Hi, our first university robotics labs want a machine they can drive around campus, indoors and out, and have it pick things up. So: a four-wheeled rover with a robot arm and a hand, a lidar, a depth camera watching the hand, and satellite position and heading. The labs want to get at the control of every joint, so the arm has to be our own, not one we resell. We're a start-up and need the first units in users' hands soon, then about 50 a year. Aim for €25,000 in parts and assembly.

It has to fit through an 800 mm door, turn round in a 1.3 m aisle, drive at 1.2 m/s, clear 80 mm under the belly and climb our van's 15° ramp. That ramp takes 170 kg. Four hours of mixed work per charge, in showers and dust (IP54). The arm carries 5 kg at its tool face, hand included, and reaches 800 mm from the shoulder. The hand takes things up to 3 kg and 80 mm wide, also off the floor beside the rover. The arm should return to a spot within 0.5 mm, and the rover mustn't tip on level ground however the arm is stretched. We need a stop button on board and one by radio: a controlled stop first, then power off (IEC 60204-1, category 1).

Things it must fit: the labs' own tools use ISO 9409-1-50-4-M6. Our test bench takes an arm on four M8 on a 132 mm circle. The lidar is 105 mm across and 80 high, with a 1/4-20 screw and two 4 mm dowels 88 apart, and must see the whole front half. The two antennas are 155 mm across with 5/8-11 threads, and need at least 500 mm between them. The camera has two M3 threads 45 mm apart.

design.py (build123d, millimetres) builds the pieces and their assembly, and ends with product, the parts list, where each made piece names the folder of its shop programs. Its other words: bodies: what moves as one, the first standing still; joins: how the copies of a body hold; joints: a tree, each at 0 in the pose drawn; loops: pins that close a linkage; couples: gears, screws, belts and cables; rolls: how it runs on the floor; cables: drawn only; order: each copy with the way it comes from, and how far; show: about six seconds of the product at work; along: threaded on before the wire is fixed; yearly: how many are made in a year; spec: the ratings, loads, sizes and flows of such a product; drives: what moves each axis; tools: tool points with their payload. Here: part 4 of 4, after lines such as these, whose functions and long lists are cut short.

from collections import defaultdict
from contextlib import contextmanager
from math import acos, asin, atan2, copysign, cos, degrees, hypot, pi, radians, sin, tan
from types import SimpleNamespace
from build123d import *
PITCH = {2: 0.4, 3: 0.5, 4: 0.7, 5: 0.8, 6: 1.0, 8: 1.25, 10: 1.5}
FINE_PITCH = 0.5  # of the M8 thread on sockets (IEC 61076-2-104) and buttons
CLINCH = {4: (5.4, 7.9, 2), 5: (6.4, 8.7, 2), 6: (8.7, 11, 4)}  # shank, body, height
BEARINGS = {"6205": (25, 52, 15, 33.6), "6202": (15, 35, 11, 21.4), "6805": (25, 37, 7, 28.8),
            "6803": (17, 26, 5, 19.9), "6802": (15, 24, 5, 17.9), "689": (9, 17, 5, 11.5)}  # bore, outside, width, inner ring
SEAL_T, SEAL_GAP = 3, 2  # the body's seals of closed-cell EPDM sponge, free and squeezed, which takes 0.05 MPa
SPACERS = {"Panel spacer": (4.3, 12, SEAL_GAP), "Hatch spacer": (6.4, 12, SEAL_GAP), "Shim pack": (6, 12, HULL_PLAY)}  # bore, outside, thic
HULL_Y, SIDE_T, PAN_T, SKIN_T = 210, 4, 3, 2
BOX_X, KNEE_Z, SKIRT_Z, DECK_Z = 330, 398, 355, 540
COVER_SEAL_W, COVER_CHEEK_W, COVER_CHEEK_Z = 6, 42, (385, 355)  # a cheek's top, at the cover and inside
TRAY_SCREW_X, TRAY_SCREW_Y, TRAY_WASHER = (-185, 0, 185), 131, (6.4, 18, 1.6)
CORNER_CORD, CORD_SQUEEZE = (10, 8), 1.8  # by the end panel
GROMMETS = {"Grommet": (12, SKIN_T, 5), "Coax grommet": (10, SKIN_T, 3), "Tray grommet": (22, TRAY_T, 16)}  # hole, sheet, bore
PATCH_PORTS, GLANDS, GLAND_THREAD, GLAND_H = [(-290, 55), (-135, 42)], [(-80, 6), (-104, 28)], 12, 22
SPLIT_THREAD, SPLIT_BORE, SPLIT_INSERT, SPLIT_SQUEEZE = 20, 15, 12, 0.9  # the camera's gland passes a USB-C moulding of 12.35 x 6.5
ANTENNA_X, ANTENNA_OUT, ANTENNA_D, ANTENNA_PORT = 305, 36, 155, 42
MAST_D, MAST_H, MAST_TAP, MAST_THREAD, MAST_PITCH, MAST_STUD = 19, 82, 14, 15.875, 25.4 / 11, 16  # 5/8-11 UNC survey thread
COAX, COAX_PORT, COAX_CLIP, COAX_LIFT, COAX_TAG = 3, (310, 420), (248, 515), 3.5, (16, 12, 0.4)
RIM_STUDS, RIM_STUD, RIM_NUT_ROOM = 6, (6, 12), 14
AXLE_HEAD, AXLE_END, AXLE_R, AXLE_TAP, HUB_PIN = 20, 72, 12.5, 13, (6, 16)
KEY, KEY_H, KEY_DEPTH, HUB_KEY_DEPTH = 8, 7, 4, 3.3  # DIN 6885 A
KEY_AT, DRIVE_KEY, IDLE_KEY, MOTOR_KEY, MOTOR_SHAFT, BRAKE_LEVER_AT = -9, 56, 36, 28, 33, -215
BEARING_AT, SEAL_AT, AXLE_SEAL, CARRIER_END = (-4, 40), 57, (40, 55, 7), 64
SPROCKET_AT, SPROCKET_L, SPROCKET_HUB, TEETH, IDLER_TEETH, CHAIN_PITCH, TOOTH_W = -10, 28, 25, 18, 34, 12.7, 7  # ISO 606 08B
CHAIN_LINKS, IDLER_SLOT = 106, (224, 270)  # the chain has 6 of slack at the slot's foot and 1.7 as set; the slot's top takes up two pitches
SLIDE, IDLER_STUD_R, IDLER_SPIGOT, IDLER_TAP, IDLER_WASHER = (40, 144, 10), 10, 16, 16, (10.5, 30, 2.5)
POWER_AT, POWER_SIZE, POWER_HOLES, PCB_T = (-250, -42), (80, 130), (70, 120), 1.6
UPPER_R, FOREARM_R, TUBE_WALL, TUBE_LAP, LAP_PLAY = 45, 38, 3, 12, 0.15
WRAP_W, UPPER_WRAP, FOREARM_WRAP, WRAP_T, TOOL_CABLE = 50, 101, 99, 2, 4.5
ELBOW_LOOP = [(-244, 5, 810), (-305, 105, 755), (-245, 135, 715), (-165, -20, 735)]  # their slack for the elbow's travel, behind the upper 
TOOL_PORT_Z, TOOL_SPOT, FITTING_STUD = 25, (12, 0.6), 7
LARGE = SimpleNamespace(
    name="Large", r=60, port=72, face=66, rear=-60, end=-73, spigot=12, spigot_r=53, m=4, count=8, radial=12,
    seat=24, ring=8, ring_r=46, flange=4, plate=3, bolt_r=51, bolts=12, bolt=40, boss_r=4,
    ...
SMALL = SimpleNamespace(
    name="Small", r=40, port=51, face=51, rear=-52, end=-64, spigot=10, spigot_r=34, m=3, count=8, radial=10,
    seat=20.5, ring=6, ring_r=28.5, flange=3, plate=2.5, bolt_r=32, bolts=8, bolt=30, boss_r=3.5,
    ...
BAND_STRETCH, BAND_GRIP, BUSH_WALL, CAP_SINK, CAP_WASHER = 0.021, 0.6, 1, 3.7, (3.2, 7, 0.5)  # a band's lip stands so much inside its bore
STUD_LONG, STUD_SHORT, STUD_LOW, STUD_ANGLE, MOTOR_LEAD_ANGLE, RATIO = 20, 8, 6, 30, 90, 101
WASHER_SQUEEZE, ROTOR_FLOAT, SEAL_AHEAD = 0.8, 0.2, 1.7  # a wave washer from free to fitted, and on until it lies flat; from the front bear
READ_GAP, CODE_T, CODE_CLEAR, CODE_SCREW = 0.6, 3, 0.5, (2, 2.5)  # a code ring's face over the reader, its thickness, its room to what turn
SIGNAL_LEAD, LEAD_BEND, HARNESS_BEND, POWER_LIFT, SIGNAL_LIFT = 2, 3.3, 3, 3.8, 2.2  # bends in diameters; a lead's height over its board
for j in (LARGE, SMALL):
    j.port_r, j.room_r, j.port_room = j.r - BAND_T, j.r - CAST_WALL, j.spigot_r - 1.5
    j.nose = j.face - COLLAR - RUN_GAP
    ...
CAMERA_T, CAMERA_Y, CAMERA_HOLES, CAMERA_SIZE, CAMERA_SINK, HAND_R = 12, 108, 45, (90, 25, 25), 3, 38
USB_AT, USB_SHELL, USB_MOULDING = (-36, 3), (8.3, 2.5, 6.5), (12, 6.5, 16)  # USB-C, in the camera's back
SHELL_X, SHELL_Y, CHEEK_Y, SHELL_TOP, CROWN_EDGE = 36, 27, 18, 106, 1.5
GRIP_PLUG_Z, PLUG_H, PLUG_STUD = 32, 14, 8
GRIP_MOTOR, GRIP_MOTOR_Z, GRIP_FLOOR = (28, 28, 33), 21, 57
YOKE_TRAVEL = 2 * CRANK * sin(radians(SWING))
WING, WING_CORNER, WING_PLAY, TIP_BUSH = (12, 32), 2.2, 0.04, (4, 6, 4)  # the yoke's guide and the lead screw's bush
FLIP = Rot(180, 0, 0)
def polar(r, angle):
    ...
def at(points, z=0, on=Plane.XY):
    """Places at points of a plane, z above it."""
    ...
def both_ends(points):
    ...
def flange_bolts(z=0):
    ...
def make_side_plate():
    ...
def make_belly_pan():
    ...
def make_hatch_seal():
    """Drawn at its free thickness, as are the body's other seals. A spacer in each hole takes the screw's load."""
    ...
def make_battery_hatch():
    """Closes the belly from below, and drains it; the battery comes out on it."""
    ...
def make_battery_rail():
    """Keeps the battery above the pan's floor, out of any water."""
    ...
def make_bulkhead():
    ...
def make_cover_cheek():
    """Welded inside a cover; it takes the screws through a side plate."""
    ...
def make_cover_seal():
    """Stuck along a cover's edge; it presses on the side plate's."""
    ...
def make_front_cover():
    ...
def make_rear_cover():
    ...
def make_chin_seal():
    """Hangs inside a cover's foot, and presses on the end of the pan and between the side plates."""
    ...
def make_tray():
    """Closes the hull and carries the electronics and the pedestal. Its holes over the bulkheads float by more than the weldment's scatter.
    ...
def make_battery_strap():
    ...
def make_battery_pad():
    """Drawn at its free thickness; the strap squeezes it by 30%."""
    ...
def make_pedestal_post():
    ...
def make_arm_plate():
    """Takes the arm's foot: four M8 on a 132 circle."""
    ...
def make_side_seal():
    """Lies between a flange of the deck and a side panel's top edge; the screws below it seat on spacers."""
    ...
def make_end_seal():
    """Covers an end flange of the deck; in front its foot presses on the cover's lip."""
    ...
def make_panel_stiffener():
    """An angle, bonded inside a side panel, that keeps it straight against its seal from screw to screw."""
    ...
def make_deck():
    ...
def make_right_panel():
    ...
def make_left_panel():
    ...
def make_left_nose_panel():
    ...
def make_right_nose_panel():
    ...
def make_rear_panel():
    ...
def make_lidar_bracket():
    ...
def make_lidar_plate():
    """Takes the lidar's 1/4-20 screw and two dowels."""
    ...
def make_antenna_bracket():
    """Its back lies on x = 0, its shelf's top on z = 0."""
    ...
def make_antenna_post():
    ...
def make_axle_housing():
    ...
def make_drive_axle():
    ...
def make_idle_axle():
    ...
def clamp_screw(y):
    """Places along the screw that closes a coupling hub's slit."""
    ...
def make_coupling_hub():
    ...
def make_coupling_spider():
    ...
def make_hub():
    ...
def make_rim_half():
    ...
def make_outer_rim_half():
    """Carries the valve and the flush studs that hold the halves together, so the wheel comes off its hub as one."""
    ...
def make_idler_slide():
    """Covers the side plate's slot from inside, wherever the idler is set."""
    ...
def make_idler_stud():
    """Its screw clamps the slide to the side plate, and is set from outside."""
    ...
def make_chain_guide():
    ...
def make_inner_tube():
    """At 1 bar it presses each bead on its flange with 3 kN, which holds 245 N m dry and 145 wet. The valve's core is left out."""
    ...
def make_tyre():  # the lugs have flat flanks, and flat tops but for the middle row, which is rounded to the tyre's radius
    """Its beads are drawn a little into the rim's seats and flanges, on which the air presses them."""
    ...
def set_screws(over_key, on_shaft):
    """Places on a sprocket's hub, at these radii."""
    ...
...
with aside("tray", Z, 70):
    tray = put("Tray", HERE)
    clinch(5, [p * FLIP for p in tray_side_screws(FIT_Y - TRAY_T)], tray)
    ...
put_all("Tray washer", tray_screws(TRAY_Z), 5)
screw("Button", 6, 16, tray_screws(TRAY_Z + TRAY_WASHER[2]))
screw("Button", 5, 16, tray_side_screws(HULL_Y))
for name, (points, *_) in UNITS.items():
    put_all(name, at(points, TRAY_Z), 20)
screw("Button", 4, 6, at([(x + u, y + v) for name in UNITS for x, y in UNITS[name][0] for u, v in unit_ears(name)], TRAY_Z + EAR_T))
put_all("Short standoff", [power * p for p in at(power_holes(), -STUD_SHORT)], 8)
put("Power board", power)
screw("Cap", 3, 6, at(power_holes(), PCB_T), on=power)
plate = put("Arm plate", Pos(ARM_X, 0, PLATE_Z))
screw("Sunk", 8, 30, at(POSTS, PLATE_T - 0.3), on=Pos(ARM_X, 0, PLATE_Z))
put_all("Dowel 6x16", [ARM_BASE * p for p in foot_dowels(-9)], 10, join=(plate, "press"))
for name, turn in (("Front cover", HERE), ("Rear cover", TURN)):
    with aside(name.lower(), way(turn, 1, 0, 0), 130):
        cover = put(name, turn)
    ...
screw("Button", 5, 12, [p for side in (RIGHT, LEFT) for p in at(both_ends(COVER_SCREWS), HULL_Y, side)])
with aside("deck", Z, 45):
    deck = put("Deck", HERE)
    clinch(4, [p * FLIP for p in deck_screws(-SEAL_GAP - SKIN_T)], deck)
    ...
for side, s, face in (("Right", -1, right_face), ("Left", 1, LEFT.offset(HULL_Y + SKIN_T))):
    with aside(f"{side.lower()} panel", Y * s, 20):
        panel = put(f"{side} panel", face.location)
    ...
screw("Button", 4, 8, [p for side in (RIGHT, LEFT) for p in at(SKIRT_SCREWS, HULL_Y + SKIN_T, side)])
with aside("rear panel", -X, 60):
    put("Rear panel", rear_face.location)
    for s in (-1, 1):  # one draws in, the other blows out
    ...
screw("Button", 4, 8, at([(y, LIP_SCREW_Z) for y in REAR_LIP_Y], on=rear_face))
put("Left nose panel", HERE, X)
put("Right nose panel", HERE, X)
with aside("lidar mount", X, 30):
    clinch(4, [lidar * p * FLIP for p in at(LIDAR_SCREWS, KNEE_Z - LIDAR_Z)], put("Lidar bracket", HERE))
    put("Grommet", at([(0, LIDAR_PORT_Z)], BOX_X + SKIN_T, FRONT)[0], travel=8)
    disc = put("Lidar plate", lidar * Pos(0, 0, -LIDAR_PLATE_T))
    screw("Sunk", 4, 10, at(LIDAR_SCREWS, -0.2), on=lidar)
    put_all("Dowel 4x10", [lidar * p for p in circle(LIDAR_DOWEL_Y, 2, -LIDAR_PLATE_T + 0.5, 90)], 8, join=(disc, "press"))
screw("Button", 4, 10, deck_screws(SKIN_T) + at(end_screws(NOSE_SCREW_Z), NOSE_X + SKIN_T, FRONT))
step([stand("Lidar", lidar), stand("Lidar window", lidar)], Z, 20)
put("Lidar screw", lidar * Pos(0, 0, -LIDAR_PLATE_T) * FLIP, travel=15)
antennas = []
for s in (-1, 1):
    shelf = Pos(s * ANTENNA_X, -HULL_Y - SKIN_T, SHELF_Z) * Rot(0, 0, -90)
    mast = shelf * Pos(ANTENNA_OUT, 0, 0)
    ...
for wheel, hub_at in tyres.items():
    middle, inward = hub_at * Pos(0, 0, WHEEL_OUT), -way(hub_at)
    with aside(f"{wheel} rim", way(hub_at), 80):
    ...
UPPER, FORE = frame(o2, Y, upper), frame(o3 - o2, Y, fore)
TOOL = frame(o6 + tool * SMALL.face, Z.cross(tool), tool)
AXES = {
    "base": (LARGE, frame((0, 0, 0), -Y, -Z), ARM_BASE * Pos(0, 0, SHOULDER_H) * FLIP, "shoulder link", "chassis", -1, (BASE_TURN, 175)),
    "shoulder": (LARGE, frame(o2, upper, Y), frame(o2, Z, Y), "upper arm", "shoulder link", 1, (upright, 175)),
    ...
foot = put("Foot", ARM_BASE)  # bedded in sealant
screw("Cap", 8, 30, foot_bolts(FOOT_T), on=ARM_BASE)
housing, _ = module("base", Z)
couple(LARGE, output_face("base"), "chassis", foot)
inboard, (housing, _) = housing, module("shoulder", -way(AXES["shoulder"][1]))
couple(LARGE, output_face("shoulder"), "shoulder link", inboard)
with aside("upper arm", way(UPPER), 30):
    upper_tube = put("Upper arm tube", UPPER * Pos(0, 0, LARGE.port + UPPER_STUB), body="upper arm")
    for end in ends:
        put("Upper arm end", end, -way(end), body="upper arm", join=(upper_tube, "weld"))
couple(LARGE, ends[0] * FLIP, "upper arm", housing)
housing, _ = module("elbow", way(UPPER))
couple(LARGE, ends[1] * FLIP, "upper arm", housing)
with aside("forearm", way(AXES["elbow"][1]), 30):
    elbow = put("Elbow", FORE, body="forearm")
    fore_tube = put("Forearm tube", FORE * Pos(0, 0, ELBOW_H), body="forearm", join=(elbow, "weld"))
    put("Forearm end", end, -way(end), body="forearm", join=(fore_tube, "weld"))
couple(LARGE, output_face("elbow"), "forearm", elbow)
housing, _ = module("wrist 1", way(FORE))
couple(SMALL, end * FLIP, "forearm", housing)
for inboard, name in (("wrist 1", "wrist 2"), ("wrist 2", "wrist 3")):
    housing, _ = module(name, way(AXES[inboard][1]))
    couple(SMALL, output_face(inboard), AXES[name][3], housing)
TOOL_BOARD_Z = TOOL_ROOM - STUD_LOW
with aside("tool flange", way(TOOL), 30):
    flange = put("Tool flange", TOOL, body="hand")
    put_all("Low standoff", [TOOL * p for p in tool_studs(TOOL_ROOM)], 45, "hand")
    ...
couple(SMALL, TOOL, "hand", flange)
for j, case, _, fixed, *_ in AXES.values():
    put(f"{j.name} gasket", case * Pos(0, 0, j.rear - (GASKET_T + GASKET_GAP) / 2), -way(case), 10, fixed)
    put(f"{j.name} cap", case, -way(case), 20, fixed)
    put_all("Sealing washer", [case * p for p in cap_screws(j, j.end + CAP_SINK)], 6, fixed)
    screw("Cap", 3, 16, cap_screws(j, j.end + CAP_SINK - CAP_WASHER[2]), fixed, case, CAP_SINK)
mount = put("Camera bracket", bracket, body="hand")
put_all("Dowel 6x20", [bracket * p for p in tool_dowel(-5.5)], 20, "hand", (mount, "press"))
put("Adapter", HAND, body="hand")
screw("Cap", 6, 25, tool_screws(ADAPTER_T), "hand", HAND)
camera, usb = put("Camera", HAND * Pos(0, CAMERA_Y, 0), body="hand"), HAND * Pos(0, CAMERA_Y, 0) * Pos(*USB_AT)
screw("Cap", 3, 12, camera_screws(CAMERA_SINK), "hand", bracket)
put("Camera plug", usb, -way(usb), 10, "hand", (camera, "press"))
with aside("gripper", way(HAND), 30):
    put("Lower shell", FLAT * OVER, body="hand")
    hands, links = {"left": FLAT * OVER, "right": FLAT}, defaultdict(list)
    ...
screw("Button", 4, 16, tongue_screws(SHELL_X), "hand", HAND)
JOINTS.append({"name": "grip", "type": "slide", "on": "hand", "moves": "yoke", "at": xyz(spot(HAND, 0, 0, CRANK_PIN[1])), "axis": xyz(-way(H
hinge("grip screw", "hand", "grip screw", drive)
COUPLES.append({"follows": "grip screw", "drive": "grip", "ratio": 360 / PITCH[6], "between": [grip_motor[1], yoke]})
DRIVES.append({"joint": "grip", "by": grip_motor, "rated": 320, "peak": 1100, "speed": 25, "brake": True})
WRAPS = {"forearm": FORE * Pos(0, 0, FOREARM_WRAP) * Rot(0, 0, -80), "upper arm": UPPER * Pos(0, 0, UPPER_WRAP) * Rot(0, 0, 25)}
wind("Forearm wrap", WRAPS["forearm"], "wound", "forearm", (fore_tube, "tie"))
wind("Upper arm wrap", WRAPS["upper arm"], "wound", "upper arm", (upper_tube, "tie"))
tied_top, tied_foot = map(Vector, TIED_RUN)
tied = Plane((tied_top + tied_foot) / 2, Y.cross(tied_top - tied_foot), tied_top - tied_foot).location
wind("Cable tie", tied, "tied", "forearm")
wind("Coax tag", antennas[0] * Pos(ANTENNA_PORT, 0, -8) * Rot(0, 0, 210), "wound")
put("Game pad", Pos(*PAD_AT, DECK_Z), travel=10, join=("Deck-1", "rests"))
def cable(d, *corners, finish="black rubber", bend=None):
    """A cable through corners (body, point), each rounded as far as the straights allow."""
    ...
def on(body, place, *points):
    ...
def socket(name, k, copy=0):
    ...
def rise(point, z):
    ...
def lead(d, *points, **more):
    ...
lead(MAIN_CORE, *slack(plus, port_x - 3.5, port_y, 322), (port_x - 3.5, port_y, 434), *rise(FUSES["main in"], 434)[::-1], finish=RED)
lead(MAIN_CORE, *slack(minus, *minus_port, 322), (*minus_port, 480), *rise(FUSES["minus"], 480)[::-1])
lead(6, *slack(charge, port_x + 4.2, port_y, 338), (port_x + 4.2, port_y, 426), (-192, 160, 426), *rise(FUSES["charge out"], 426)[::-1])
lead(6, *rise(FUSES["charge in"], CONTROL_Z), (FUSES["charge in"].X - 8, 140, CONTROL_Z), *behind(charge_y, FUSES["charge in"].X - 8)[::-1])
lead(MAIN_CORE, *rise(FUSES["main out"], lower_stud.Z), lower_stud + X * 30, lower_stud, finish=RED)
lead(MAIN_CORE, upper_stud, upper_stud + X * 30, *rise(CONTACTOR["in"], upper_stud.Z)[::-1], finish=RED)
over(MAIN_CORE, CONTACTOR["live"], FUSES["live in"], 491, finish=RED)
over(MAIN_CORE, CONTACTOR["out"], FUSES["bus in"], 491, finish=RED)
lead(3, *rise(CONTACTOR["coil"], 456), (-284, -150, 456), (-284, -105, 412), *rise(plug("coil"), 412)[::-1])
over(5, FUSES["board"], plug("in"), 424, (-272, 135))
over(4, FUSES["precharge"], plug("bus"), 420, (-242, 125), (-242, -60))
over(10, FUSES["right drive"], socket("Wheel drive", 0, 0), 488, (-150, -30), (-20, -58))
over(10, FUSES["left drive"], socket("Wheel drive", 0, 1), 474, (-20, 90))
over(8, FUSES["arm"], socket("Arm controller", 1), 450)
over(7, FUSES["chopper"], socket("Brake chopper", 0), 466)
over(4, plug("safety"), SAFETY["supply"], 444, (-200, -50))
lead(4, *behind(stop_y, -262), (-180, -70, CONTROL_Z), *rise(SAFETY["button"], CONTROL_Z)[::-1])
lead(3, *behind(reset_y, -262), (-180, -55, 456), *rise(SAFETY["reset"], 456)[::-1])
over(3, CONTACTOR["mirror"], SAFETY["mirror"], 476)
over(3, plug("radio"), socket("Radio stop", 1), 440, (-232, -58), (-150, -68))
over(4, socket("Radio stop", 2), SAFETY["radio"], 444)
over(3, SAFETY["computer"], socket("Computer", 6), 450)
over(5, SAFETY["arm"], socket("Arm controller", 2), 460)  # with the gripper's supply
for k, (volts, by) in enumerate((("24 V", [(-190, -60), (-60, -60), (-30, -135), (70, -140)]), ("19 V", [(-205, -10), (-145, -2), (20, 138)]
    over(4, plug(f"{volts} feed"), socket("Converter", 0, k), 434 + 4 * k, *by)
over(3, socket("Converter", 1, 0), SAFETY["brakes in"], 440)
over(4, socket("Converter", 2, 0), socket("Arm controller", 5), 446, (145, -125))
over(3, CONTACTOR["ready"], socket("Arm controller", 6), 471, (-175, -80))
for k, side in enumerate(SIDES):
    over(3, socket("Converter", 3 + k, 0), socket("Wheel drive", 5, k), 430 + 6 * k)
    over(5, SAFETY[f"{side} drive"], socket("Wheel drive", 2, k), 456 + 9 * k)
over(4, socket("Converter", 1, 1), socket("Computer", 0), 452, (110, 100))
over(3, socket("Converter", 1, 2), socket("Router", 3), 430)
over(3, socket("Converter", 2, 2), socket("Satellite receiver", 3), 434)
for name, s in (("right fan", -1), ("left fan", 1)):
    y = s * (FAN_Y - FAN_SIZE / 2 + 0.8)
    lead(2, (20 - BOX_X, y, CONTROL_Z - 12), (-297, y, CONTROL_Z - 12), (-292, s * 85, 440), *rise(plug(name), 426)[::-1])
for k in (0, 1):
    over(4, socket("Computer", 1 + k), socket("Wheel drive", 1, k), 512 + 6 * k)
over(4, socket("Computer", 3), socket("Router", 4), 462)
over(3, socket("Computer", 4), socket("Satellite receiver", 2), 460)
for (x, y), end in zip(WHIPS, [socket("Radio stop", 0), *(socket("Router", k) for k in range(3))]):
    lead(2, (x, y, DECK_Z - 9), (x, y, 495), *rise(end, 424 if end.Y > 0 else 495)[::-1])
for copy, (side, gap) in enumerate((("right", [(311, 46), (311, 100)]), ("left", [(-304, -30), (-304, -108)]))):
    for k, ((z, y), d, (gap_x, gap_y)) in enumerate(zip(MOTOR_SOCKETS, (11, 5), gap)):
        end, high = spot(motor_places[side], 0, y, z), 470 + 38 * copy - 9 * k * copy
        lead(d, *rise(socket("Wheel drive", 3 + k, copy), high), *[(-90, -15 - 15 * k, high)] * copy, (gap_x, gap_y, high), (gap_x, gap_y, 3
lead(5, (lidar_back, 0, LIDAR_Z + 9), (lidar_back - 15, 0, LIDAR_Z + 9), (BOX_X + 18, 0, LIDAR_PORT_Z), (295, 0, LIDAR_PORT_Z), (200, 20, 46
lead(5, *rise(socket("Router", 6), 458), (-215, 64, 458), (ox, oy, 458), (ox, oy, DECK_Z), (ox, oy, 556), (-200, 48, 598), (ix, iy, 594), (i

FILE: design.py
for k, (s, antenna) in enumerate(zip((-1, 1), antennas)):
    start, x, y = spot(antenna, ANTENNA_PORT, 0, 0), s * COAX_PORT[0], -HULL_Y - SKIN_T - COAX_LIFT
    loop = [(COAX_CLIP[0], y, 535), (COAX_CLIP[0], y, 440), (322, y, 350), (322, y - 8, 395)] if s > 0 else [(-263, y - 30, 510), (-300, y - 62, 490), (-335, y - 50, 455)]
    lead(COAX, *rise(start, 562 if s > 0 else 540), *loop, (x, y - 14, COAX_PORT[1]), (x, y, COAX_PORT[1]), (x, -185, COAX_PORT[1]), (s * 290, -185, 455), (s * 200, -100, 476), *rise(socket("Satellite receiver", k), 476)[::-1], bend=40)


def through_axis(name, mouth="axis"):
    """From a joint's board, down its cable tube and out of its output flange."""
    j, case, output, fixed, driven, *_ = AXES[name]
    z = j.board - PCB_T - j.lift
    return on(fixed, case, (*mouths(j)[mouth][:2], z), (0, 0, z)) + on(driven, output, (0, 0, j.face))


def off_board(j, name, lift, z):
    """From a socket, over the board's edge and forward to z."""
    top, (x, y, _) = j.board - PCB_T - lift, j.leads[name]
    return [(*mouths(j)[name][:2], top), (x, y, top), (x, y, z)]


def through_port(name):
    """From a joint's board, past its motor and out of its port."""
    j, case, _, fixed, *_ = AXES[name]
    x, sweep = j.sleeve_r + j.harness / 2 + 2, 4 * j.harness
    return on(fixed, case, *off_board(j, "port", j.lift, j.board - PCB_T - j.lift + sweep), (x, 0, 0))


# The harness is a sleeve of fine-stranded cores, which twist along each tube; its plug housings go on after threading
for run in ([("chassis", socket("Arm controller", 0)), *through_axis("base")[::-1]], through_port("base") + through_axis("shoulder")[::-1], through_port("shoulder") + through_port("elbow")[::-1]):
    cable(LARGE.harness, *run, bend=HARNESS_BEND * LARGE.harness)
cable(SMALL.harness, *through_axis("elbow", "wrist"), *on("forearm", FORE, (-35, 0, 0), (0, 0, 50)), *through_port("wrist 1")[::-1])
cable(SMALL.harness, *through_axis("wrist 1"), *through_port("wrist 2")[::-1])
cable(SMALL.harness, *through_axis("wrist 2"), *through_port("wrist 3")[::-1])
tool_face = TOOL_BOARD_Z - PCB_T
cable(SMALL.harness, *through_axis("wrist 3"), *on("hand", TOOL, (0, 0, tool_face - POWER_LIFT), (*TOOL_MOUTHS["harness"][:2], tool_face - POWER_LIFT)))
for j, case, _, fixed, *_ in AXES.values():
    x, y = polar(j.lead_r, MOTOR_LEAD_ANGLE)
    cable(j.lead, *on(fixed, case, *off_board(j, "motor", POWER_LIFT, j.board - PCB_T - POWER_LIFT + 6 * j.lead), (x, y, j.back - 3 * j.lead), (x, y, j.stack[0] - j.coil)))
    for name, r, z in (("brake", j.brake_r, j.back - j.brake_l / 2), ("encoders", j.reader_r, j.reader - 0.5)):
        x, y, _ = j.leads[name]
        cable(SIGNAL_LEAD, *on(fixed, case, *off_board(j, name, SIGNAL_LIFT, z), (*polar(r, degrees(atan2(y, x))), z)))

for name, d in (("tool", 2.5), ("button", 2)):
    (x, y, _), back = TOOL_MOUTHS[name], SMALL.r - TOOL_SPOT[1] - FITTING_STUD
    cable(d, *on("hand", TOOL, (copysign(back, x), 0, TOOL_PORT_Z), (x, 0, TOOL_PORT_Z), (x, y, TOOL_PORT_Z)))
cable(3, *on("hand", grip_plug, (0, 0, -PLUG_STUD), (0, 0, GRIP_MOTOR[1] / 2 - SHELL_Y)))

# Camera and gripper cables hang outside the arm, held fast by the wraps; a loop between the wraps lets the elbow turn, and one on the deck the base and shoulder
camera_way = on("hand", usb, (0, 0, -USB_MOULDING[2]), (0, 0, -35)) + on("wrist link 2", HERE, (-58, -228, 1282), (-66, -232, 1200))  # its bow stands out sideways, for the wrist's travel
gripper_way = on("hand", grip_plug, (0, -20, PLUG_H), (0, -50, PLUG_H)) + on("wrist link 2", HERE, (-45, -203, 1215), (-45, -203, 1155))  # its bow gives the wrist's three axes their travel
tied_half = (tied_top - tied_foot).length / 2
for s, start, (tx, ty), end in ((-1, camera_way, GLANDS[0], socket("Computer", 5)), (1, gripper_way, GLANDS[1], socket("Arm controller", 4))):
    beside, low = s * TOOL_CABLE / 2, DECK_Z + TOOL_CABLE
    fore_x, upper_x, wide = FOREARM_R + TOOL_CABLE / 2 + 0.2, UPPER_R + TOOL_CABLE / 2 + 0.2, 1.5 * beside
    bight = [(x - wide, y, z - wide) for x, y, z in ELBOW_LOOP]
    loop = [(58 + wide, 105, low), (45 + wide, 190 + wide, low), (-35 - wide, 185 + wide, low), (-10 - wide, 85, low + 18), (tx + 30, ty + 10, 590 + wide), (tx, ty, 582)]
    cable(TOOL_CABLE, *start, *on("forearm", tied, (beside, 0, tied_half), (beside, 0, -tied_half)), *on("forearm", HERE, (-177 + wide, -14 + beside, 970)),
          *on("forearm", WRAPS["forearm"], *[(fore_x, beside, z) for z in (WRAP_W + 12, WRAP_W, 0, -12)]), *on("forearm", HERE, *bight[:2]), *on("upper arm", HERE, *bight[2:]),
          *on("upper arm", WRAPS["upper arm"], *[(upper_x, beside, z) for z in (WRAP_W + 60, 1, -9)], (upper_x + 30, beside, -20)),
          *on("shoulder link", HERE, (12 + wide, -25 - wide, 650), (22 + wide, 45, 600)), *on("chassis", HERE, *loop, (tx, ty, 480), (end.X, end.Y, 480), tuple(end)), bend=60)

# ---------------------------------------------------------------- product

STEEL, SHEET, ALLOY, CASTING, SHAFT = "mild steel S235", "aluminium 5052-H32", "aluminium 6061-T6", "aluminium A356", "alloy steel 42CrMo4"
BLACK, WHITE, ANODISED = "#15171a paint", "#eef0f3 paint", "#1a1b1e anodised aluminium"
MADE = [
    (STEEL, BLACK, "Side plate, Belly pan, Bulkhead, Front cover, Rear cover, Cover cheek, Tray, Battery hatch, Battery strap, Lidar bracket, Antenna bracket"),
    ("steel DC01", BLACK, "Rim half, Outer rim half"),
    (SHEET, WHITE, "Deck, Right panel, Left panel, Rear panel, Left nose panel, Right nose panel"),
    (ALLOY, WHITE, "Foot, Upper arm tube, Upper arm end, Forearm tube, Forearm end, Antenna post"),
    ("aluminium 6063-T6", "aluminium", "Panel stiffener"),
    (CASTING, WHITE, "Large housing, Small housing, Elbow"),
    (ALLOY, ANODISED, "Hub, Axle housing, Idler slide, Lidar plate, Camera bracket, Adapter, Upper shell, Lower shell, Outer link, Inner link, Finger"),
    (ALLOY, "aluminium", "Arm plate, Pedestal post, Tool flange, Finger tip, Large motor sleeve, Small motor sleeve, Large bearing plate, Small bearing plate, "
                         "Large output flange, Small output flange, Large tail plate, Small tail plate"),
    (SHAFT, "blackened steel", "Drive axle, Idle axle"),
    ("steel C45", "blackened steel", "Idler stud"),
    ("steel C45", "steel", "Large rotor shaft, Small rotor shaft, Large cable tube, Small cable tube"),
    ("brass C360", "brass", "Yoke"),
    ("acetal (POM)", "white plastic", "Chain guide"),
    ("PA12", WHITE, "Large cap, Small cap"),
    ("silicone", "#e8603a rubber", "Large gasket, Small gasket"),
    ("rubber NBR", "black rubber", "Finger pad"),
    ("rubber EPDM", "black rubber", "Battery rail"),
    ("foam", "black rubber", "Battery pad, Hatch seal, Chin seal, Side seal, End seal"),
    ("FR4", "green plastic", "Large driver board, Small driver board, Tool board, Power board"),
]


def bought(name, finish, grams=None, threads=(), material=None):
    return {"bought": name, "finish": finish, **({"grams": grams} if grams else {}), **({"threads": list(threads)} if threads else {}), **({"material": material} if material else {})}


def thread(places, d, length, pitch=None, male=False):
    return [{"male": male, "d": d, "pitch": pitch or PITCH[d], "from": xyz(p.position), "to": xyz(spot(p, 0, 0, -length))} for p in places]


def shaft_seal(size):
    return bought("shaft seal {} x {} x {}".format(*size), "black rubber", material="rubber NBR")


def standoff(length, stud, grams):
    return bought(f"brass standoff M3 x {length}, stud {stud}", "brass", grams, thread([HERE], 3, stud, male=True) + thread([Pos(0, 0, length)], 3, standoff_thread(length)))


def joint_parts(j, motor, size, brake, grams):
    motor, reducer = f"frameless servomotor {motor}", f"high-torque strain wave reducer, size {size}, {RATIO}:1, hollow hat type with crossed roller bearing"
    brake, encoder = f"spring-applied brake 24 V {brake}", f"dual magnetic ring encoder {2 * j.code_r}, incremental and 19 bit absolute, rings on set-screw hubs"
    washer = f"wave washer for bearing {j.bearing}, strip {j.washer_t}, {j.waves} waves, free height {j.washer_h + WASHER_SQUEEZE:g}, {j.preload} N at {j.washer_h:g}"
    parts = {
        "stator": (motor, "copper"), "magnet ring": (motor, "nickel"), "flexspline": (reducer, "steel"), "circular spline": (reducer, "steel"), "wave generator": (reducer, "steel"),
        "brake": (brake, "blackened steel"), "brake disc": (brake, "steel"), "encoder reader": (encoder, "green plastic"), "rotor code ring": (encoder, "steel"), "output code ring": (encoder, "steel"),
        "wave washer": (washer, "blackened steel"), "band": (f"EPDM sealing band for a seat of {2 * j.port_r}", "#e9ebee rubber"),
        "lead bush": (f"insulating bush {j.lead + 2 * BUSH_WALL} x {j.floor - j.back}", "white plastic"),
    }
    threads = {"circular spline": thread(output_bolts(j, j.gear_face), j.m, 9), "wave generator": thread(*puller_holes(j)),
               **{part: thread(*grub_hole(j, part)) for part in ("rotor code ring", "output code ring")}}
    units = {f"{j.name} {part}": bought(*parts[part], g, threads.get(part, ()), {"band": "rubber EPDM", "lead bush": "PA6"}.get(part)) for part, g in zip(parts, grams)}
    return {**units, f"{j.name} rotor seal": shaft_seal(j.seal), f"{j.name} tube seal": shaft_seal(j.tube_seal)}


GEAR_MOTOR = "servo gear motor 48 V 750 W 3000 rpm with encoder, 24 V brake with latching hand release, and 40:1 planetary gearbox"
COUPLING, IDLER = "jaw coupling, size 28, 160 N m rated, 320 peak, clamp hubs bored 25 with keyway", f"chain idler 08B, plate wheel of {IDLER_TEETH} teeth on a sealed ball bearing of bore 15"
GRIP_DRIVE = "servo gear motor 24 V 1.5 A with RS485 controller and M6 lead screw"
LIDAR, ANTENNA = "lidar, 16 beams, 12 V 9 W", "satellite survey antenna, TNC socket"
PANEL_THREAD = thread([HERE], 22, 14, 1.5, True)
BOUGHT = {
    # Through 101:1 at 72%, the large motor gives 143 N m rated and 191 at peak, the small one 13.8 and 28
    **joint_parts(LARGE, "80 x 32, 48 V, 1.97 N m rated at 12 A, 2.63 N m at 16 A", 25, "2 N m", (790, 185, 620, 640, 190, 300, 50, 12, 35, 8, None, 16, None)),
    **joint_parts(SMALL, "50 x 16, 48 V, 0.19 N m rated at 1.5 A, 0.39 N m at 3 A", 14, "0.3 N m", (178, 43, 200, 170, 45, 105, 16, 6, 12, 3, None, 9, None)),
    **{f"Bearing {kind} {part} ring": bought("ball bearing 689-2Z, 9 x 17 x 5" if kind == "689" else f"BEARING {kind}", "steel") for kind in BEARINGS if kind != "6202" for part in ("inner", "outer")},
    **{f"Dowel {size}": bought(f"ISO2338 {size}", "steel") for size in ("4x10", "5x24", "5x36", "6x16", "6x20")},
    "Spring pin": bought("spring pin ISO 8752 6x16", "blackened steel", material="spring steel"),
    **{f"Clinch nut M{m}": bought(f"CLINCH M{m}", "zinc steel") for m in CLINCH},
    **{f"Lock nut M{m}": bought(f"ISO10511 M{m}", "zinc steel") for m in (4, 6, 8)},
    **{f"Key {KEY}x{KEY_H}x{length}": bought(f"parallel key DIN 6885 A {KEY}x{KEY_H}x{length}", "steel") for length in (DRIVE_KEY, IDLE_KEY)},
    **SCREWS,
    "Nut M6": bought("ISO4032 M6", "zinc steel"),
    "Washer M6": bought("ISO7089 M6", "zinc steel"),
    "Sealing washer": bought("NYLON M3", "white plastic"),
    "Gland": bought("GLAND M12", "black plastic"),
    "Gland nut": bought("ISO4035 M12x1.5", "zinc steel"),
    "Split gland": bought("cable gland M20 x 1.5 for a slit insert", "black plastic", 10, thread([HERE], SPLIT_THREAD, 8, 1.5, True), "PA6"),
    "Split gland nut": bought("gland lock nut M20 x 1.5", "black plastic", 2, thread([Pos(0, 0, 6)], SPLIT_THREAD, 6, 1.5), "PA6"),
    "Gland insert": bought(f"slit sealing insert for a lead of {TOOL_CABLE} with its plug on", "black rubber", 2, material="rubber NBR"),
    **{name: bought("spacer ring {} x {} x {}".format(*SPACERS[name]), "stainless steel") for name in ("Panel spacer", "Hatch spacer")},
    "Shim pack": bought("shim rings DIN 988, 6 x 12, stacked to suit the gap", "stainless steel"),
    "Tray washer": bought("washer ISO 7093, {} x {} x {}".format(*TRAY_WASHER), "zinc steel"),
    "Rim stud": bought("STUD M{}x{}".format(*RIM_STUD), "blackened steel"),
    "Wheel bolt": bought("flange bolt DIN 6921 M8x16, class 10.9", "zinc steel", 15, thread([HERE], 8, 16, male=True)),
    "Idler washer": bought("washer ISO 7093, 10.5 x 30 x 2.5", "blackened steel"),
    "Tow eye": bought("eye bolt DIN 580 M8", "zinc steel", 60, thread([HERE], 8, 13, male=True)),
    "Tip bush": bought("plain bush 4 x 6 x 4", "bronze", material="sintered bronze"),
    "Lidar screw": bought("socket cap screw 1/4-20 x 1/2", "stainless steel", 5, thread([HERE], 6.35, 12.7, 1.27, True)),
    "Long standoff": standoff(STUD_LONG, 8, 3.6),
    "Short standoff": standoff(STUD_SHORT, 6, 1.4),
    "Low standoff": standoff(STUD_LOW, 8, 1.2),
    **{f"Circlip {d}": {**bought(f"retaining clip DIN 471 {d} x {t}", "blackened steel", material="spring steel"), "flexible": True} for d, t in ((25, 1.2), (15, 1))},
    "Shaft seal": shaft_seal(AXLE_SEAL),
    "Corner cord": bought("EPDM sponge sealing cord {} x {}".format(*CORNER_CORD), "black rubber", material="foam"),
    "Cover seal": bought(f"adhesive EPDM sponge sealing strip {COVER_SEAL_W} x {SEAL_T}", "black rubber", material="foam"),
    "Cable tie": bought("cable tie 2.5 wide", "dark grey plastic", 0.2, material="PA6"),
    "Coax tag": bought("adhesive cable tag", "yellow plastic", 0.3, material="PVC"),
    "Blanking plug": bought("blanking grommet 50 x 3", "black rubber", material="rubber EPDM"),
    "Coax clip": bought("adhesive cable clip 3", "white plastic", 1, material="PA6"),
    "Louvre": bought("louvred fan guard 60", "black plastic", 14, material="ABS"),

    **{name: bought(f"grommet {hole} x {t}, bore {bore}", "black rubber", 1, material="rubber EPDM") for name, (hole, t, bore) in GROMMETS.items()},
    "Tyre": bought("knobby pneumatic tyre 145/70-6", "#1b1d21 rubber", 2300, material="rubber NR"),
    "Inner tube": bought("inner tube 145/70-6 with bent valve TR87, at 1 bar", "black rubber", 380, material="rubber NR"),
    "Sprocket": bought("sprocket 08B, 18 teeth, bore 25 with keyway and two M6 holes", "steel", 400,
                       [t for place, r in zip(set_screws(SPROCKET_HUB, SPROCKET_HUB), (AXLE_R + HUB_KEY_DEPTH, AXLE_R)) for t in thread([place], 6, SPROCKET_HUB - r)]),
    "Idler": bought(IDLER, "steel", 790),
    "Idler race": bought(IDLER, "steel", 16),
    "Chain": bought(f"roller chain 08B, {CHAIN_LINKS} links", "blackened steel", 940),
    "Coupling hub": bought(COUPLING, "aluminium", 180, thread(clamp_screw(-1), 8, 20)),
    "Coupling spider": bought(COUPLING, "#c8281e plastic", 20, material="TPU"),
    "Wheel motor": bought(GEAR_MOTOR, "dark grey paint", 6600, thread(flange_bolts(), 8, 14)),
    "Wheel motor shaft": bought(GEAR_MOTOR, "steel", 280),
    "Battery": bought("lithium iron phosphate pack 48 V 30 Ah, with protection board, thermistor and plug-in leads", "#27508c plastic", 14500),
    "Arm controller": bought("arm controller 48 V 750 W, 1500 W for 2 s, with separate 24 V supplies for its logic and its tool port, soft-start output, and two-channel safety input that halts joints and gripper", "light grey paint", 2100),
    "Wheel drive": bought("servo drive 48 V, 20 A rated, 60 A peak, separate 24 V logic supply, CAN, quick stop input, two-channel safe torque off, brake output", "dark grey paint", 550),
    "Safety relay": bought("safety relay 24 V 3 W, two two-channel inputs, monitored reset, feedback loop, force-guided outputs of 4 A, at once and delayed by 1 s", "yellow plastic", 190),
    "Brake chopper": bought("brake chopper 60 V with resistor, 100 W, 1500 W for 2 s", "aluminium", 380),
    "Computer": bought("fanless computer 19 V 45 W with CAN", "dark grey paint", 900),
    "Router": bought("wireless router 12 V 6 W with a powered port", "dark grey paint", 300),
    "Satellite receiver": bought("dual-antenna satellite and inertial receiver 12 V 3 W", "#27508c paint", 220),
    "Converter": bought("DC converter 48 V to 24, 19 or 12 V, 120 W", "aluminium", 280),
    "Radio stop": bought("radio stop receiver 24 V 1 W, two channels, with antenna socket", "yellow plastic", 50),
    "Contactor": bought("contactor 48 V 100 A, coil 24 V 4 W, with mirror contact, making auxiliary contact and covered terminals", "black plastic", 480),
    "Fuse block": bought("fuse block 80 V with minus bar, bolted fuses of 80 and 2 x 40 A, and blade fuses of 2 x 20, 15, 10 and 5 A", "black plastic", 520),
    "Stop button": bought("emergency stop switch 22 mm, two breaking contacts", "red plastic", 60, PANEL_THREAD),
    "Reset button": bought("push button switch 22 mm, one making contact", "#27508c plastic", 35, PANEL_THREAD),
    "Isolator": bought("battery isolator switch 48 V 100 A, flanged, with two stud terminals", "black plastic", 220),
    "Charge socket": bought("charge socket 58 V 16 A with cap", "black plastic", 40, PANEL_THREAD),
    "Panel nut": bought("panel nut M22 x 1.5", "black plastic", 3, thread([Pos(0, 0, 6)], 22, 6, 1.5)),
    "Fan": bought("fan 60 x 20, 24 V 2 W, with filter", "black plastic", 55),
    "Lidar": bought(LIDAR, "aluminium", 820, thread([FLIP], 6.35, 9, 1.27)),
    "Lidar window": bought(LIDAR, "#12508f plastic", 50),
    "Antenna": bought(ANTENNA, "#e3c59b paint", 300, thread([FLIP], MAST_THREAD, MAST_STUD + 3, MAST_PITCH)),
    "Antenna radome": bought(ANTENNA, "white plastic", 100),
    "Whip antenna": bought("whip antenna with bulkhead socket", "black plastic", 12, thread([HERE], 6, 9, male=True)),
    "Game pad": bought("wireless game pad", "#34373c plastic", 280),
    "Camera": bought("depth camera, USB 5 V 3 W", "aluminium", 72, thread([p * FLIP for p in at(both_ends([(CAMERA_HOLES / 2, 0)]))], 3, 5)),
    "Camera plug": bought("USB-C plug, moulded on the camera's lead", "black plastic", 3),
    "Grip motor": bought(GRIP_DRIVE, "dark grey paint", 150),
    "Grip screw": bought(GRIP_DRIVE, "steel", 12, thread([Pos(0, 0, GRIP_THREAD_END)], 6, GRIP_THREAD_END - GRIP_MOTOR[2] - 1, male=True)),
    "Angle plug": bought("M8 angle plug with panel socket", "black plastic", 10, thread([HERE], 8, PLUG_STUD, FINE_PITCH, True)),
    "Tool socket": bought("M8 tool socket 24 V 1 A", "nickel", 5, thread([HERE], 8, FITTING_STUD, FINE_PITCH, True)),
    "Teach button": bought("M8 push button with lamp 24 V", "#b9d68a plastic", 4, thread([HERE], 8, FITTING_STUD, FINE_PITCH, True)),
    "Forearm wrap": bought("hook-and-loop strap 50 x 300", "black fabric", 10, material="fabric"),
    "Upper arm wrap": bought("hook-and-loop strap 50 x 350", "black fabric", 12, material="fabric"),
}


def copies(piece, shape):
    return [place * shape for place in PLACES[piece]]


if __name__ == "__main__":
    assembly = Compound(children=[
        *copies("Belly pan", make_belly_pan()),  # Belly pan
        *copies("Clinch nut M6", make_clinch_nut(6)),  # Clinch nut M6
        *copies("Side plate", make_side_plate()),  # Side plate
        *copies("Bulkhead", make_bulkhead()),  # Bulkhead
        *copies("Tow eye", make_tow_eye()),  # Tow eye
        *copies("Lock nut M8", make_nut(8)),  # Lock nut M8
        *copies("Blanking plug", make_blanking_plug()),  # Blanking plug
        *copies("Wheel motor", make_wheel_motor()),  # Wheel motor
        *copies("Wheel motor shaft", make_wheel_motor_shaft()),  # Wheel motor shaft
        *copies("Cap screw M8x16", make_screw("Cap", 8, 16)),  # Cap screw M8x16
        *copies("Coupling hub", make_coupling_hub()),  # Coupling hub
        *copies("Coupling spider", make_coupling_spider()),  # Coupling spider
        *copies("Axle housing", make_axle_housing()),  # Axle housing
        *copies("Drive axle", make_drive_axle()),  # Drive axle
        *copies("Bearing 6205 inner ring", make_inner_ring("6205")),  # Bearing 6205 inner ring
        *copies("Bearing 6205 outer ring", make_outer_ring("6205")),  # Bearing 6205 outer ring
        *copies("Shaft seal", make_shaft_seal(*AXLE_SEAL)),  # Shaft seal
        *copies("Circlip 25", make_circlip(23.9, 30, 1.2)),  # Circlip 25
        *copies("Key 8x7x56", make_key(DRIVE_KEY)),  # Key 8x7x56
        *copies("Sprocket", make_sprocket()),  # Sprocket
        *copies("Set screw M6x10", make_screw("Set", 6, 10)),  # Set screw M6x10
        *copies("Cap screw M8x25", make_screw("Cap", 8, 25)),  # Cap screw M8x25
        *copies("Spring pin", make_spring_pin()),  # Spring pin
        *copies("Hub", make_hub()),  # Hub
        *copies("Cap screw M6x22", make_screw("Cap", 6, 22)),  # Cap screw M6x22
        *copies("Button screw M8x25", make_screw("Button", 8, 25)),  # Button screw M8x25
        *copies("Idle axle", make_idle_axle()),  # Idle axle
        *copies("Key 8x7x36", make_key(IDLE_KEY)),  # Key 8x7x36
        *copies("Chain guide", make_chain_guide()),  # Chain guide
        *copies("Chain", make_chain()),  # Chain
        *copies("Button screw M6x60", make_screw("Button", 6, 60)),  # Button screw M6x60
        *copies("Washer M6", make_washer(6.4, 12, 1.6)),  # Washer M6
        *copies("Lock nut M6", make_nut(6)),  # Lock nut M6
        *copies("Idler slide", make_idler_slide()),  # Idler slide
        *copies("Idler stud", make_idler_stud()),  # Idler stud
        *copies("Idler race", make_inner_ring("6202")),  # Idler race
        *copies("Idler", make_idler()),  # Idler
        *copies("Circlip 15", make_circlip(14.3, 19, 1)),  # Circlip 15
        *copies("Idler washer", make_washer(*IDLER_WASHER)),  # Idler washer
        *copies("Button screw M10x20", make_screw("Button", 10, 20)),  # Button screw M10x20
        *copies("Battery hatch", make_battery_hatch()),  # Battery hatch
        *copies("Hatch seal", make_hatch_seal()),  # Hatch seal
        *copies("Hatch spacer", make_washer(*SPACERS["Hatch spacer"])),  # Hatch spacer
        *copies("Battery rail", make_battery_rail()),  # Battery rail
        *copies("Battery", make_battery()),  # Battery
        *copies("Battery strap", make_battery_strap()),  # Battery strap
        *copies("Clinch nut M5", make_clinch_nut(5)),  # Clinch nut M5
        *copies("Battery pad", make_battery_pad()),  # Battery pad
        *copies("Button screw M5x8", make_screw("Button", 5, 8)),  # Button screw M5x8
        *copies("Button screw M6x16", make_screw("Button", 6, 16)),  # Button screw M6x16
        *copies("Tray", make_tray()),  # Tray
        *copies("Shim pack", make_washer(*SPACERS["Shim pack"])),  # Shim pack
        *copies("Tray washer", make_washer(*TRAY_WASHER)),  # Tray washer
        *copies("Pedestal post", make_pedestal_post()),  # Pedestal post
        *copies("Cap screw M8x20", make_screw("Cap", 8, 20)),  # Cap screw M8x20
        *copies("Tray grommet", make_grommet("Tray grommet")),  # Tray grommet
        *copies("Button screw M6x12", make_screw("Button", 6, 12)),  # Button screw M6x12
        *copies("Button screw M5x12", make_screw("Button", 5, 12)),  # Button screw M5x12
        *copies("Arm controller", make_unit("Arm controller")),  # Arm controller
        *copies("Wheel drive", make_unit("Wheel drive")),  # Wheel drive
        *copies("Computer", make_unit("Computer")),  # Computer
        *copies("Router", make_unit("Router")),  # Router
        *copies("Satellite receiver", make_unit("Satellite receiver")),  # Satellite receiver
        *copies("Converter", make_unit("Converter")),  # Converter
        *copies("Radio stop", make_unit("Radio stop")),  # Radio stop
        *copies("Safety relay", make_unit("Safety relay")),  # Safety relay
        *copies("Brake chopper", make_unit("Brake chopper")),  # Brake chopper
        *copies("Contactor", make_unit("Contactor")),  # Contactor
        *copies("Fuse block", make_fuse_block()),  # Fuse block
        *copies("Button screw M4x6", make_screw("Button", 4, 6)),  # Button screw M4x6
        *copies("Short standoff", make_standoff(STUD_SHORT, 6)),  # Short standoff
        *copies("Power board", make_power_board()),  # Power board
        *copies("Cap screw M3x6", make_screw("Cap", 3, 6)),  # Cap screw M3x6
        *copies("Arm plate", make_arm_plate()),  # Arm plate
        *copies("Sunk screw M8x30", make_screw("Sunk", 8, 30)),  # Sunk screw M8x30
        *copies("Dowel 6x16", make_dowel(6, 16)),  # Dowel 6x16
        *copies("Front cover", make_front_cover()),  # Front cover
        *copies("Cover cheek", make_cover_cheek()),  # Cover cheek
        *copies("Cover seal", make_cover_seal()),  # Cover seal
        *copies("Clinch nut M4", make_clinch_nut(4)),  # Clinch nut M4
        *copies("Rear cover", make_rear_cover()),  # Rear cover
        *copies("Chin seal", make_chin_seal()),  # Chin seal
        *copies("Button screw M5x16", make_screw("Button", 5, 16)),  # Button screw M5x16
        *copies("Deck", make_deck()),  # Deck
        *copies("Side seal", make_side_seal()),  # Side seal
        *copies("End seal", make_end_seal()),  # End seal
        *copies("Panel spacer", make_washer(*SPACERS["Panel spacer"])),  # Panel spacer
        *copies("Grommet", make_grommet("Grommet")),  # Grommet
        *copies("Gland", make_gland(GLAND_THREAD, 15, 16.7, 6.5)),  # Gland
        *copies("Gland nut", make_nut(GLAND_THREAD, lock=False)),  # Gland nut
        *copies("Split gland", make_gland(SPLIT_THREAD, 24, 24, SPLIT_BORE)),  # Split gland
        *copies("Split gland nut", make_nut(SPLIT_THREAD, lock=False)),  # Split gland nut
        *copies("Gland insert", make_gland_insert()),  # Gland insert
        *copies("Whip antenna", make_whip()),  # Whip antenna
        *copies("Nut M6", make_nut(6, lock=False)),  # Nut M6
        *copies("Right panel", make_right_panel()),  # Right panel
        *copies("Coax grommet", make_grommet("Coax grommet")),  # Coax grommet
        *copies("Corner cord", make_corner_cord()),  # Corner cord
        *copies("Panel stiffener", make_panel_stiffener()),  # Panel stiffener
        *copies("Coax clip", make_coax_clip()),  # Coax clip
        *copies("Left panel", make_left_panel()),  # Left panel
        *copies("Button screw M4x8", make_screw("Button", 4, 8)),  # Button screw M4x8
        *copies("Rear panel", make_rear_panel()),  # Rear panel
        *copies("Fan", make_fan()),  # Fan
        *copies("Louvre", make_louvre()),  # Louvre
        *copies("Button screw M4x35", make_screw("Button", 4, 35)),  # Button screw M4x35
        *copies("Lock nut M4", make_nut(4)),  # Lock nut M4
        *copies("Button screw M4x16", make_screw("Button", 4, 16)),  # Button screw M4x16
        *copies("Stop button", make_control(20, 30, 9)),  # Stop button
        *copies("Panel nut", make_panel_nut()),  # Panel nut
        *copies("Isolator", make_isolator()),  # Isolator
        *copies("Reset button", make_control(11, 14, 10)),  # Reset button
        *copies("Charge socket", make_control(14, 15, 13)),  # Charge socket
        *copies("Left nose panel", make_left_nose_panel()),  # Left nose panel
        *copies("Right nose panel", make_right_nose_panel()),  # Right nose panel
        *copies("Lidar bracket", make_lidar_bracket()),  # Lidar bracket
        *copies("Lidar plate", make_lidar_plate()),  # Lidar plate
        *copies("Sunk screw M4x10", make_screw("Sunk", 4, 10)),  # Sunk screw M4x10
        *copies("Dowel 4x10", make_dowel(4, 10)),  # Dowel 4x10
        *copies("Lidar", make_lidar()),  # Lidar
        *copies("Lidar window", make_lidar_window()),  # Lidar window
        *copies("Lidar screw", make_screw("Cap", 6.35, 12.7)),  # Lidar screw
        *copies("Antenna bracket", make_antenna_bracket()),  # Antenna bracket
        *copies("Button screw M4x10", make_screw("Button", 4, 10)),  # Button screw M4x10
        *copies("Antenna post", make_antenna_post()),  # Antenna post
        *copies("Antenna", make_antenna_base()),  # Antenna
        *copies("Antenna radome", make_radome()),  # Antenna radome
        *copies("Rim half", make_rim_half()),  # Rim half
        *copies("Outer rim half", make_outer_rim_half()),  # Outer rim half
        *copies("Rim stud", make_rim_stud()),  # Rim stud
        *copies("Inner tube", make_inner_tube()),  # Inner tube
        *copies("Tyre", make_tyre()),  # Tyre
        *copies("Wheel bolt", make_wheel_bolt()),  # Wheel bolt
        *copies("Foot", make_foot()),  # Foot
        *copies("Cap screw M8x30", make_screw("Cap", 8, 30)),  # Cap screw M8x30
        *copies("Large motor sleeve", make_large_motor_sleeve()),  # Large motor sleeve
        *copies("Large lead bush", make_lead_bush(LARGE)),  # Large lead bush
        *copies("Large stator", make_stator(LARGE)),  # Large stator
        *copies("Large rotor shaft", make_large_rotor_shaft()),  # Large rotor shaft
        *copies("Large magnet ring", make_magnet_ring(LARGE)),  # Large magnet ring
        *copies("Bearing 6805 inner ring", make_inner_ring("6805")),  # Bearing 6805 inner ring
        *copies("Bearing 6805 outer ring", make_outer_ring("6805")),  # Bearing 6805 outer ring
        *copies("Large wave washer", make_wave_washer(LARGE)),  # Large wave washer
        *copies("Large bearing plate", make_large_bearing_plate()),  # Large bearing plate
        *copies("Large rotor seal", make_shaft_seal(*LARGE.seal)),  # Large rotor seal
        *copies("Large wave generator", make_wave_generator(LARGE)),  # Large wave generator
        *copies("Large flexspline", make_flexspline(LARGE)),  # Large flexspline
        *copies("Large circular spline", make_circular_spline(LARGE)),  # Large circular spline
        *copies("Large tube seal", make_shaft_seal(*LARGE.tube_seal)),  # Large tube seal
        *copies("Large brake", make_brake(LARGE)),  # Large brake
        *copies("Large brake disc", make_brake_disc(LARGE)),  # Large brake disc
        *copies("Long standoff", make_standoff(STUD_LONG, 8)),  # Long standoff
        *copies("Large housing", make_large_housing()),  # Large housing
        *copies("Cap screw M4x40", make_screw("Cap", 4, 40)),  # Cap screw M4x40
        *copies("Large output flange", make_large_output_flange()),  # Large output flange
        *copies("Cap screw M4x12", make_screw("Cap", 4, 12)),  # Cap screw M4x12
        *copies("Large cable tube", make_large_cable_tube()),  # Large cable tube
        *copies("Large rotor code ring", make_rotor_code_ring(LARGE)),  # Large rotor code ring
        *copies("Large output code ring", make_output_code_ring(LARGE)),  # Large output code ring
        *copies("Set screw M2x2.5", make_screw("Set", *CODE_SCREW)),  # Set screw M2x2.5
        *copies("Cap screw M3x8", make_screw("Cap", 3, 8)),  # Cap screw M3x8
        *copies("Large encoder reader", make_encoder_reader(LARGE)),  # Large encoder reader
        *copies("Large tail plate", make_large_tail_plate()),  # Large tail plate
        *copies("Bearing 6803 inner ring", make_inner_ring("6803")),  # Bearing 6803 inner ring
        *copies("Bearing 6803 outer ring", make_outer_ring("6803")),  # Bearing 6803 outer ring
        *copies("Low standoff", make_standoff(STUD_LOW, 8)),  # Low standoff
        *copies("Large driver board", make_large_driver_board()),  # Large driver board
        *copies("Cap screw M3x5", make_screw("Cap", 3, 5)),  # Cap screw M3x5
        *copies("Large gasket", make_large_gasket()),  # Large gasket
        *copies("Large cap", make_large_cap()),  # Large cap
        *copies("Sealing washer", make_washer(*CAP_WASHER)),  # Sealing washer
        *copies("Cap screw M3x16", make_screw("Cap", 3, 16)),  # Cap screw M3x16
        *copies("Sunk screw M4x12", make_screw("Sunk", 4, 12)),  # Sunk screw M4x12
        *copies("Large band", make_band(LARGE)),  # Large band
        *copies("Upper arm tube", make_upper_arm_tube()),  # Upper arm tube
        *copies("Upper arm end", make_upper_arm_end()),  # Upper arm end
        *copies("Elbow", make_elbow()),  # Elbow
        *copies("Forearm tube", make_forearm_tube()),  # Forearm tube
        *copies("Forearm end", make_forearm_end()),  # Forearm end
        *copies("Small motor sleeve", make_small_motor_sleeve()),  # Small motor sleeve
        *copies("Small lead bush", make_lead_bush(SMALL)),  # Small lead bush
        *copies("Small stator", make_stator(SMALL)),  # Small stator
        *copies("Small rotor shaft", make_small_rotor_shaft()),  # Small rotor shaft
        *copies("Small magnet ring", make_magnet_ring(SMALL)),  # Small magnet ring
        *copies("Bearing 6802 inner ring", make_inner_ring("6802")),  # Bearing 6802 inner ring
        *copies("Bearing 6802 outer ring", make_outer_ring("6802")),  # Bearing 6802 outer ring
        *copies("Small wave washer", make_wave_washer(SMALL)),  # Small wave washer
        *copies("Small bearing plate", make_small_bearing_plate()),  # Small bearing plate
        *copies("Small rotor seal", make_shaft_seal(*SMALL.seal)),  # Small rotor seal
        *copies("Small wave generator", make_wave_generator(SMALL)),  # Small wave generator
        *copies("Small flexspline", make_flexspline(SMALL)),  # Small flexspline
        *copies("Small circular spline", make_circular_spline(SMALL)),  # Small circular spline
        *copies("Small tube seal", make_shaft_seal(*SMALL.tube_seal)),  # Small tube seal
        *copies("Small brake", make_brake(SMALL)),  # Small brake
        *copies("Small brake disc", make_brake_disc(SMALL)),  # Small brake disc
        *copies("Small housing", make_small_housing()),  # Small housing
        *copies("Cap screw M3x30", make_screw("Cap", 3, 30)),  # Cap screw M3x30
        *copies("Small output flange", make_small_output_flange()),  # Small output flange
        *copies("Cap screw M3x10", make_screw("Cap", 3, 10)),  # Cap screw M3x10
        *copies("Small cable tube", make_small_cable_tube()),  # Small cable tube
        *copies("Small rotor code ring", make_rotor_code_ring(SMALL)),  # Small rotor code ring
        *copies("Small output code ring", make_output_code_ring(SMALL)),  # Small output code ring
        *copies("Small encoder reader", make_encoder_reader(SMALL)),  # Small encoder reader
        *copies("Small tail plate", make_small_tail_plate()),  # Small tail plate
        *copies("Bearing 689 inner ring", make_inner_ring("689")),  # Bearing 689 inner ring
        *copies("Bearing 689 outer ring", make_outer_ring("689")),  # Bearing 689 outer ring
        *copies("Small driver board", make_small_driver_board()),  # Small driver board
        *copies("Small gasket", make_small_gasket()),  # Small gasket
        *copies("Small cap", make_small_cap()),  # Small cap
        *copies("Sunk screw M3x10", make_screw("Sunk", 3, 10)),  # Sunk screw M3x10
        *copies("Small band", make_band(SMALL)),  # Small band
        *copies("Tool flange", make_tool_flange()),  # Tool flange
        *copies("Tool board", make_tool_board()),  # Tool board
        *copies("Tool socket", make_m8_fitting(6)),  # Tool socket
        *copies("Teach button", make_m8_fitting(2)),  # Teach button
        *copies("Camera bracket", make_camera_bracket()),  # Camera bracket
        *copies("Dowel 6x20", make_dowel(6, 20)),  # Dowel 6x20
        *copies("Adapter", make_adapter()),  # Adapter
        *copies("Cap screw M6x25", make_screw("Cap", 6, 25)),  # Cap screw M6x25
        *copies("Camera", make_camera()),  # Camera
        *copies("Camera plug", make_camera_plug()),  # Camera plug
        *copies("Cap screw M3x12", make_screw("Cap", 3, 12)),  # Cap screw M3x12
        *copies("Lower shell", make_lower_shell()),  # Lower shell
        *copies("Outer link", make_outer_link()),  # Outer link
        *copies("Dowel 5x36", make_dowel(5, 36)),  # Dowel 5x36
        *copies("Dowel 5x24", make_dowel(5, 24)),  # Dowel 5x24
        *copies("Inner link", make_inner_link()),  # Inner link
        *copies("Grip motor", make_grip_motor()),  # Grip motor
        *copies("Grip screw", make_grip_screw()),  # Grip screw
        *copies("Yoke", make_yoke()),  # Yoke
        *copies("Tip bush", make_washer(*TIP_BUSH)),  # Tip bush
        *copies("Finger", make_finger()),  # Finger
        *copies("Finger tip", make_finger_tip()),  # Finger tip
        *copies("Finger pad", make_finger_pad()),  # Finger pad
        *copies("Upper shell", make_upper_shell()),  # Upper shell
        *copies("Cap screw M4x20", make_screw("Cap", 4, 20)),  # Cap screw M4x20
        *copies("Angle plug", make_angle_plug()),  # Angle plug
        *copies("Forearm wrap", make_wrap(FOREARM_R)),  # Forearm wrap
        *copies("Upper arm wrap", make_wrap(UPPER_R)),  # Upper arm wrap
        *copies("Cable tie", make_cable_tie()),  # Cable tie
        *copies("Coax tag", make_coax_tag()),  # Coax tag
        *copies("Game pad", make_game_pad()),  # Game pad
    ])

product = {
    "name": "Four-wheel rover with a six-axis arm",
    "yearly": 50,
    "pieces": {**{name: {"folder": name.lower().replace(" ", "_"), "material": material, "finish": finish} for material, finish, names in MADE for name in names.split(", ")}, **BOUGHT},
    "bodies": dict(BODIES),
    "joins": JOINS,
    "joints": JOINTS,
    "loops": LOOPS,
    "couples": COUPLES,
    "drives": DRIVES,
    # The arm is rated 5 kg at its flange, the hand included. The gripper is rated 3 kg between its pads, which asks 12.5 N m of the first wrist
    "tools": [{"on": "Tool flange-1", "at": xyz(spot(TOOL, 0, 0, TOOL_H)), "payload_kg": 5}],
    "rolls": {"along": [1, 0, 0], "wheels": [[wheel, tyre] for wheel, tyre in tyres.items()]},

    # Rails
    #   48 V, 80 A, single cores of 16 mm2: battery, main fuse, isolator, contactor, and back to the fuse block's live and switched bars; the battery's minus to its minus bar
    #   48 V, switched, for the power stages only: 2 x 6 mm2 to each wheel drive (40 A fuses, 60 A for a second), 2 x 2.5 to the arm controller and to the brake chopper (20 A each),
    #     2 x 0.5 to the power board (5 A)
    #   48 V, live: 2 x 1 mm2 to the power board (10 A), which fuses the three converters
    #   58 V, 10 A: 2 x 1.5 mm2 from the charge socket through the fuse block (15 A) to the battery
    #   24 V, 1 A: the power board's own step-down to the safety relay, the contactor's coil, the radio stop and both fans
    #   24 V, 5 A: converter 1, which stays on in a stop, to the arm controller's logic (0.9 A), each wheel drive's logic (0.2 A),
    #     and through the safety relay's delayed contacts to the wheel drives' brake outputs (1 A) and the arm controller's tool port (1.5 A)
    #   19 V, 6 A: converter 2 to the computer, whose USB feeds the camera
    #   12 V, 10 A: converter 3 to the satellite receiver and the router, whose powered port feeds the lidar
    # Loads and inputs
    #   wheel motors: a power and brake cable (4 x 2.5 and 2 x 0.5 mm2) and an encoder cable from each wheel drive; CAN from the computer
    #   arm: one harness (48 V and CAN) from the controller, which shares its power among the joints, to the tool board: 4 x 0.75 mm2 a pole, on four contacts, to the elbow,
    #     and behind a 7 A fuse on the elbow's board 0.5 mm2 through the wrist. In each joint the driver board has a lead to the stator, one to the brake
    #     and one to the encoder reader; the red lead is the controller's Ethernet
    #   tool board: 24 V behind a 1 A fuse and RS485 to the tool socket; it reads the teach button and lights its lamp
    #   gripper: 24 V, 1.5 A and RS485 from the arm controller's tool port, outside the arm
    #   antennas: a coaxial lead each to the receiver; whips: three to the router, one to the radio stop
    #   stop button and radio stop: two channels each to the safety relay, for a stop of category 1 (IEC 60204-1). At once it opens the arm's safety input and the wheel drives'
    #     quick stop inputs and tells the computer; they and the gripper brake by their motors, and the chopper takes what the battery doesn't. After 1 s it takes the torque off the wheel drives,
    #     cuts the supply of their brakes and of the gripper, and drops the contactor. It closes again only by the reset button, and only if the contactor's mirror contact shows it open
    #   precharge: the power board charges the bus for 2 s at most, and pulls in the contactor only at 92% of the battery's voltage. The power stages are off meanwhile:
    #     the arm controller feeds the joints, and lets the computer enable the wheel drives, only once the contactor's auxiliary contact has closed
    "cables": CABLES,
    "order": ORDER,
    "show": [
        {"move": {"roll": 400}, "seconds": 1.2},
        {"move": {"base": -50, "shoulder": 115, "elbow": -20, "wrist 1": -5, "wrist 2": -17, "wrist 3": 90}, "seconds": 1.8},
        {"move": {"grip": round(YOKE_TRAVEL, 2)}, "seconds": 0.7},
        {"move": {"base": 130, "shoulder": 70, "elbow": -40, "wrist 1": 30, "wrist 2": 30, "wrist 3": -90}, "seconds": 1.8},
        {"move": {"grip": 0}, "seconds": 0.7},
    ],
    "spec": {"grams": 130000, "volts": 48, "mates": [["Tool flange-1", "PCD 50"], ["Foot-1", "PCD 132"]]},
}
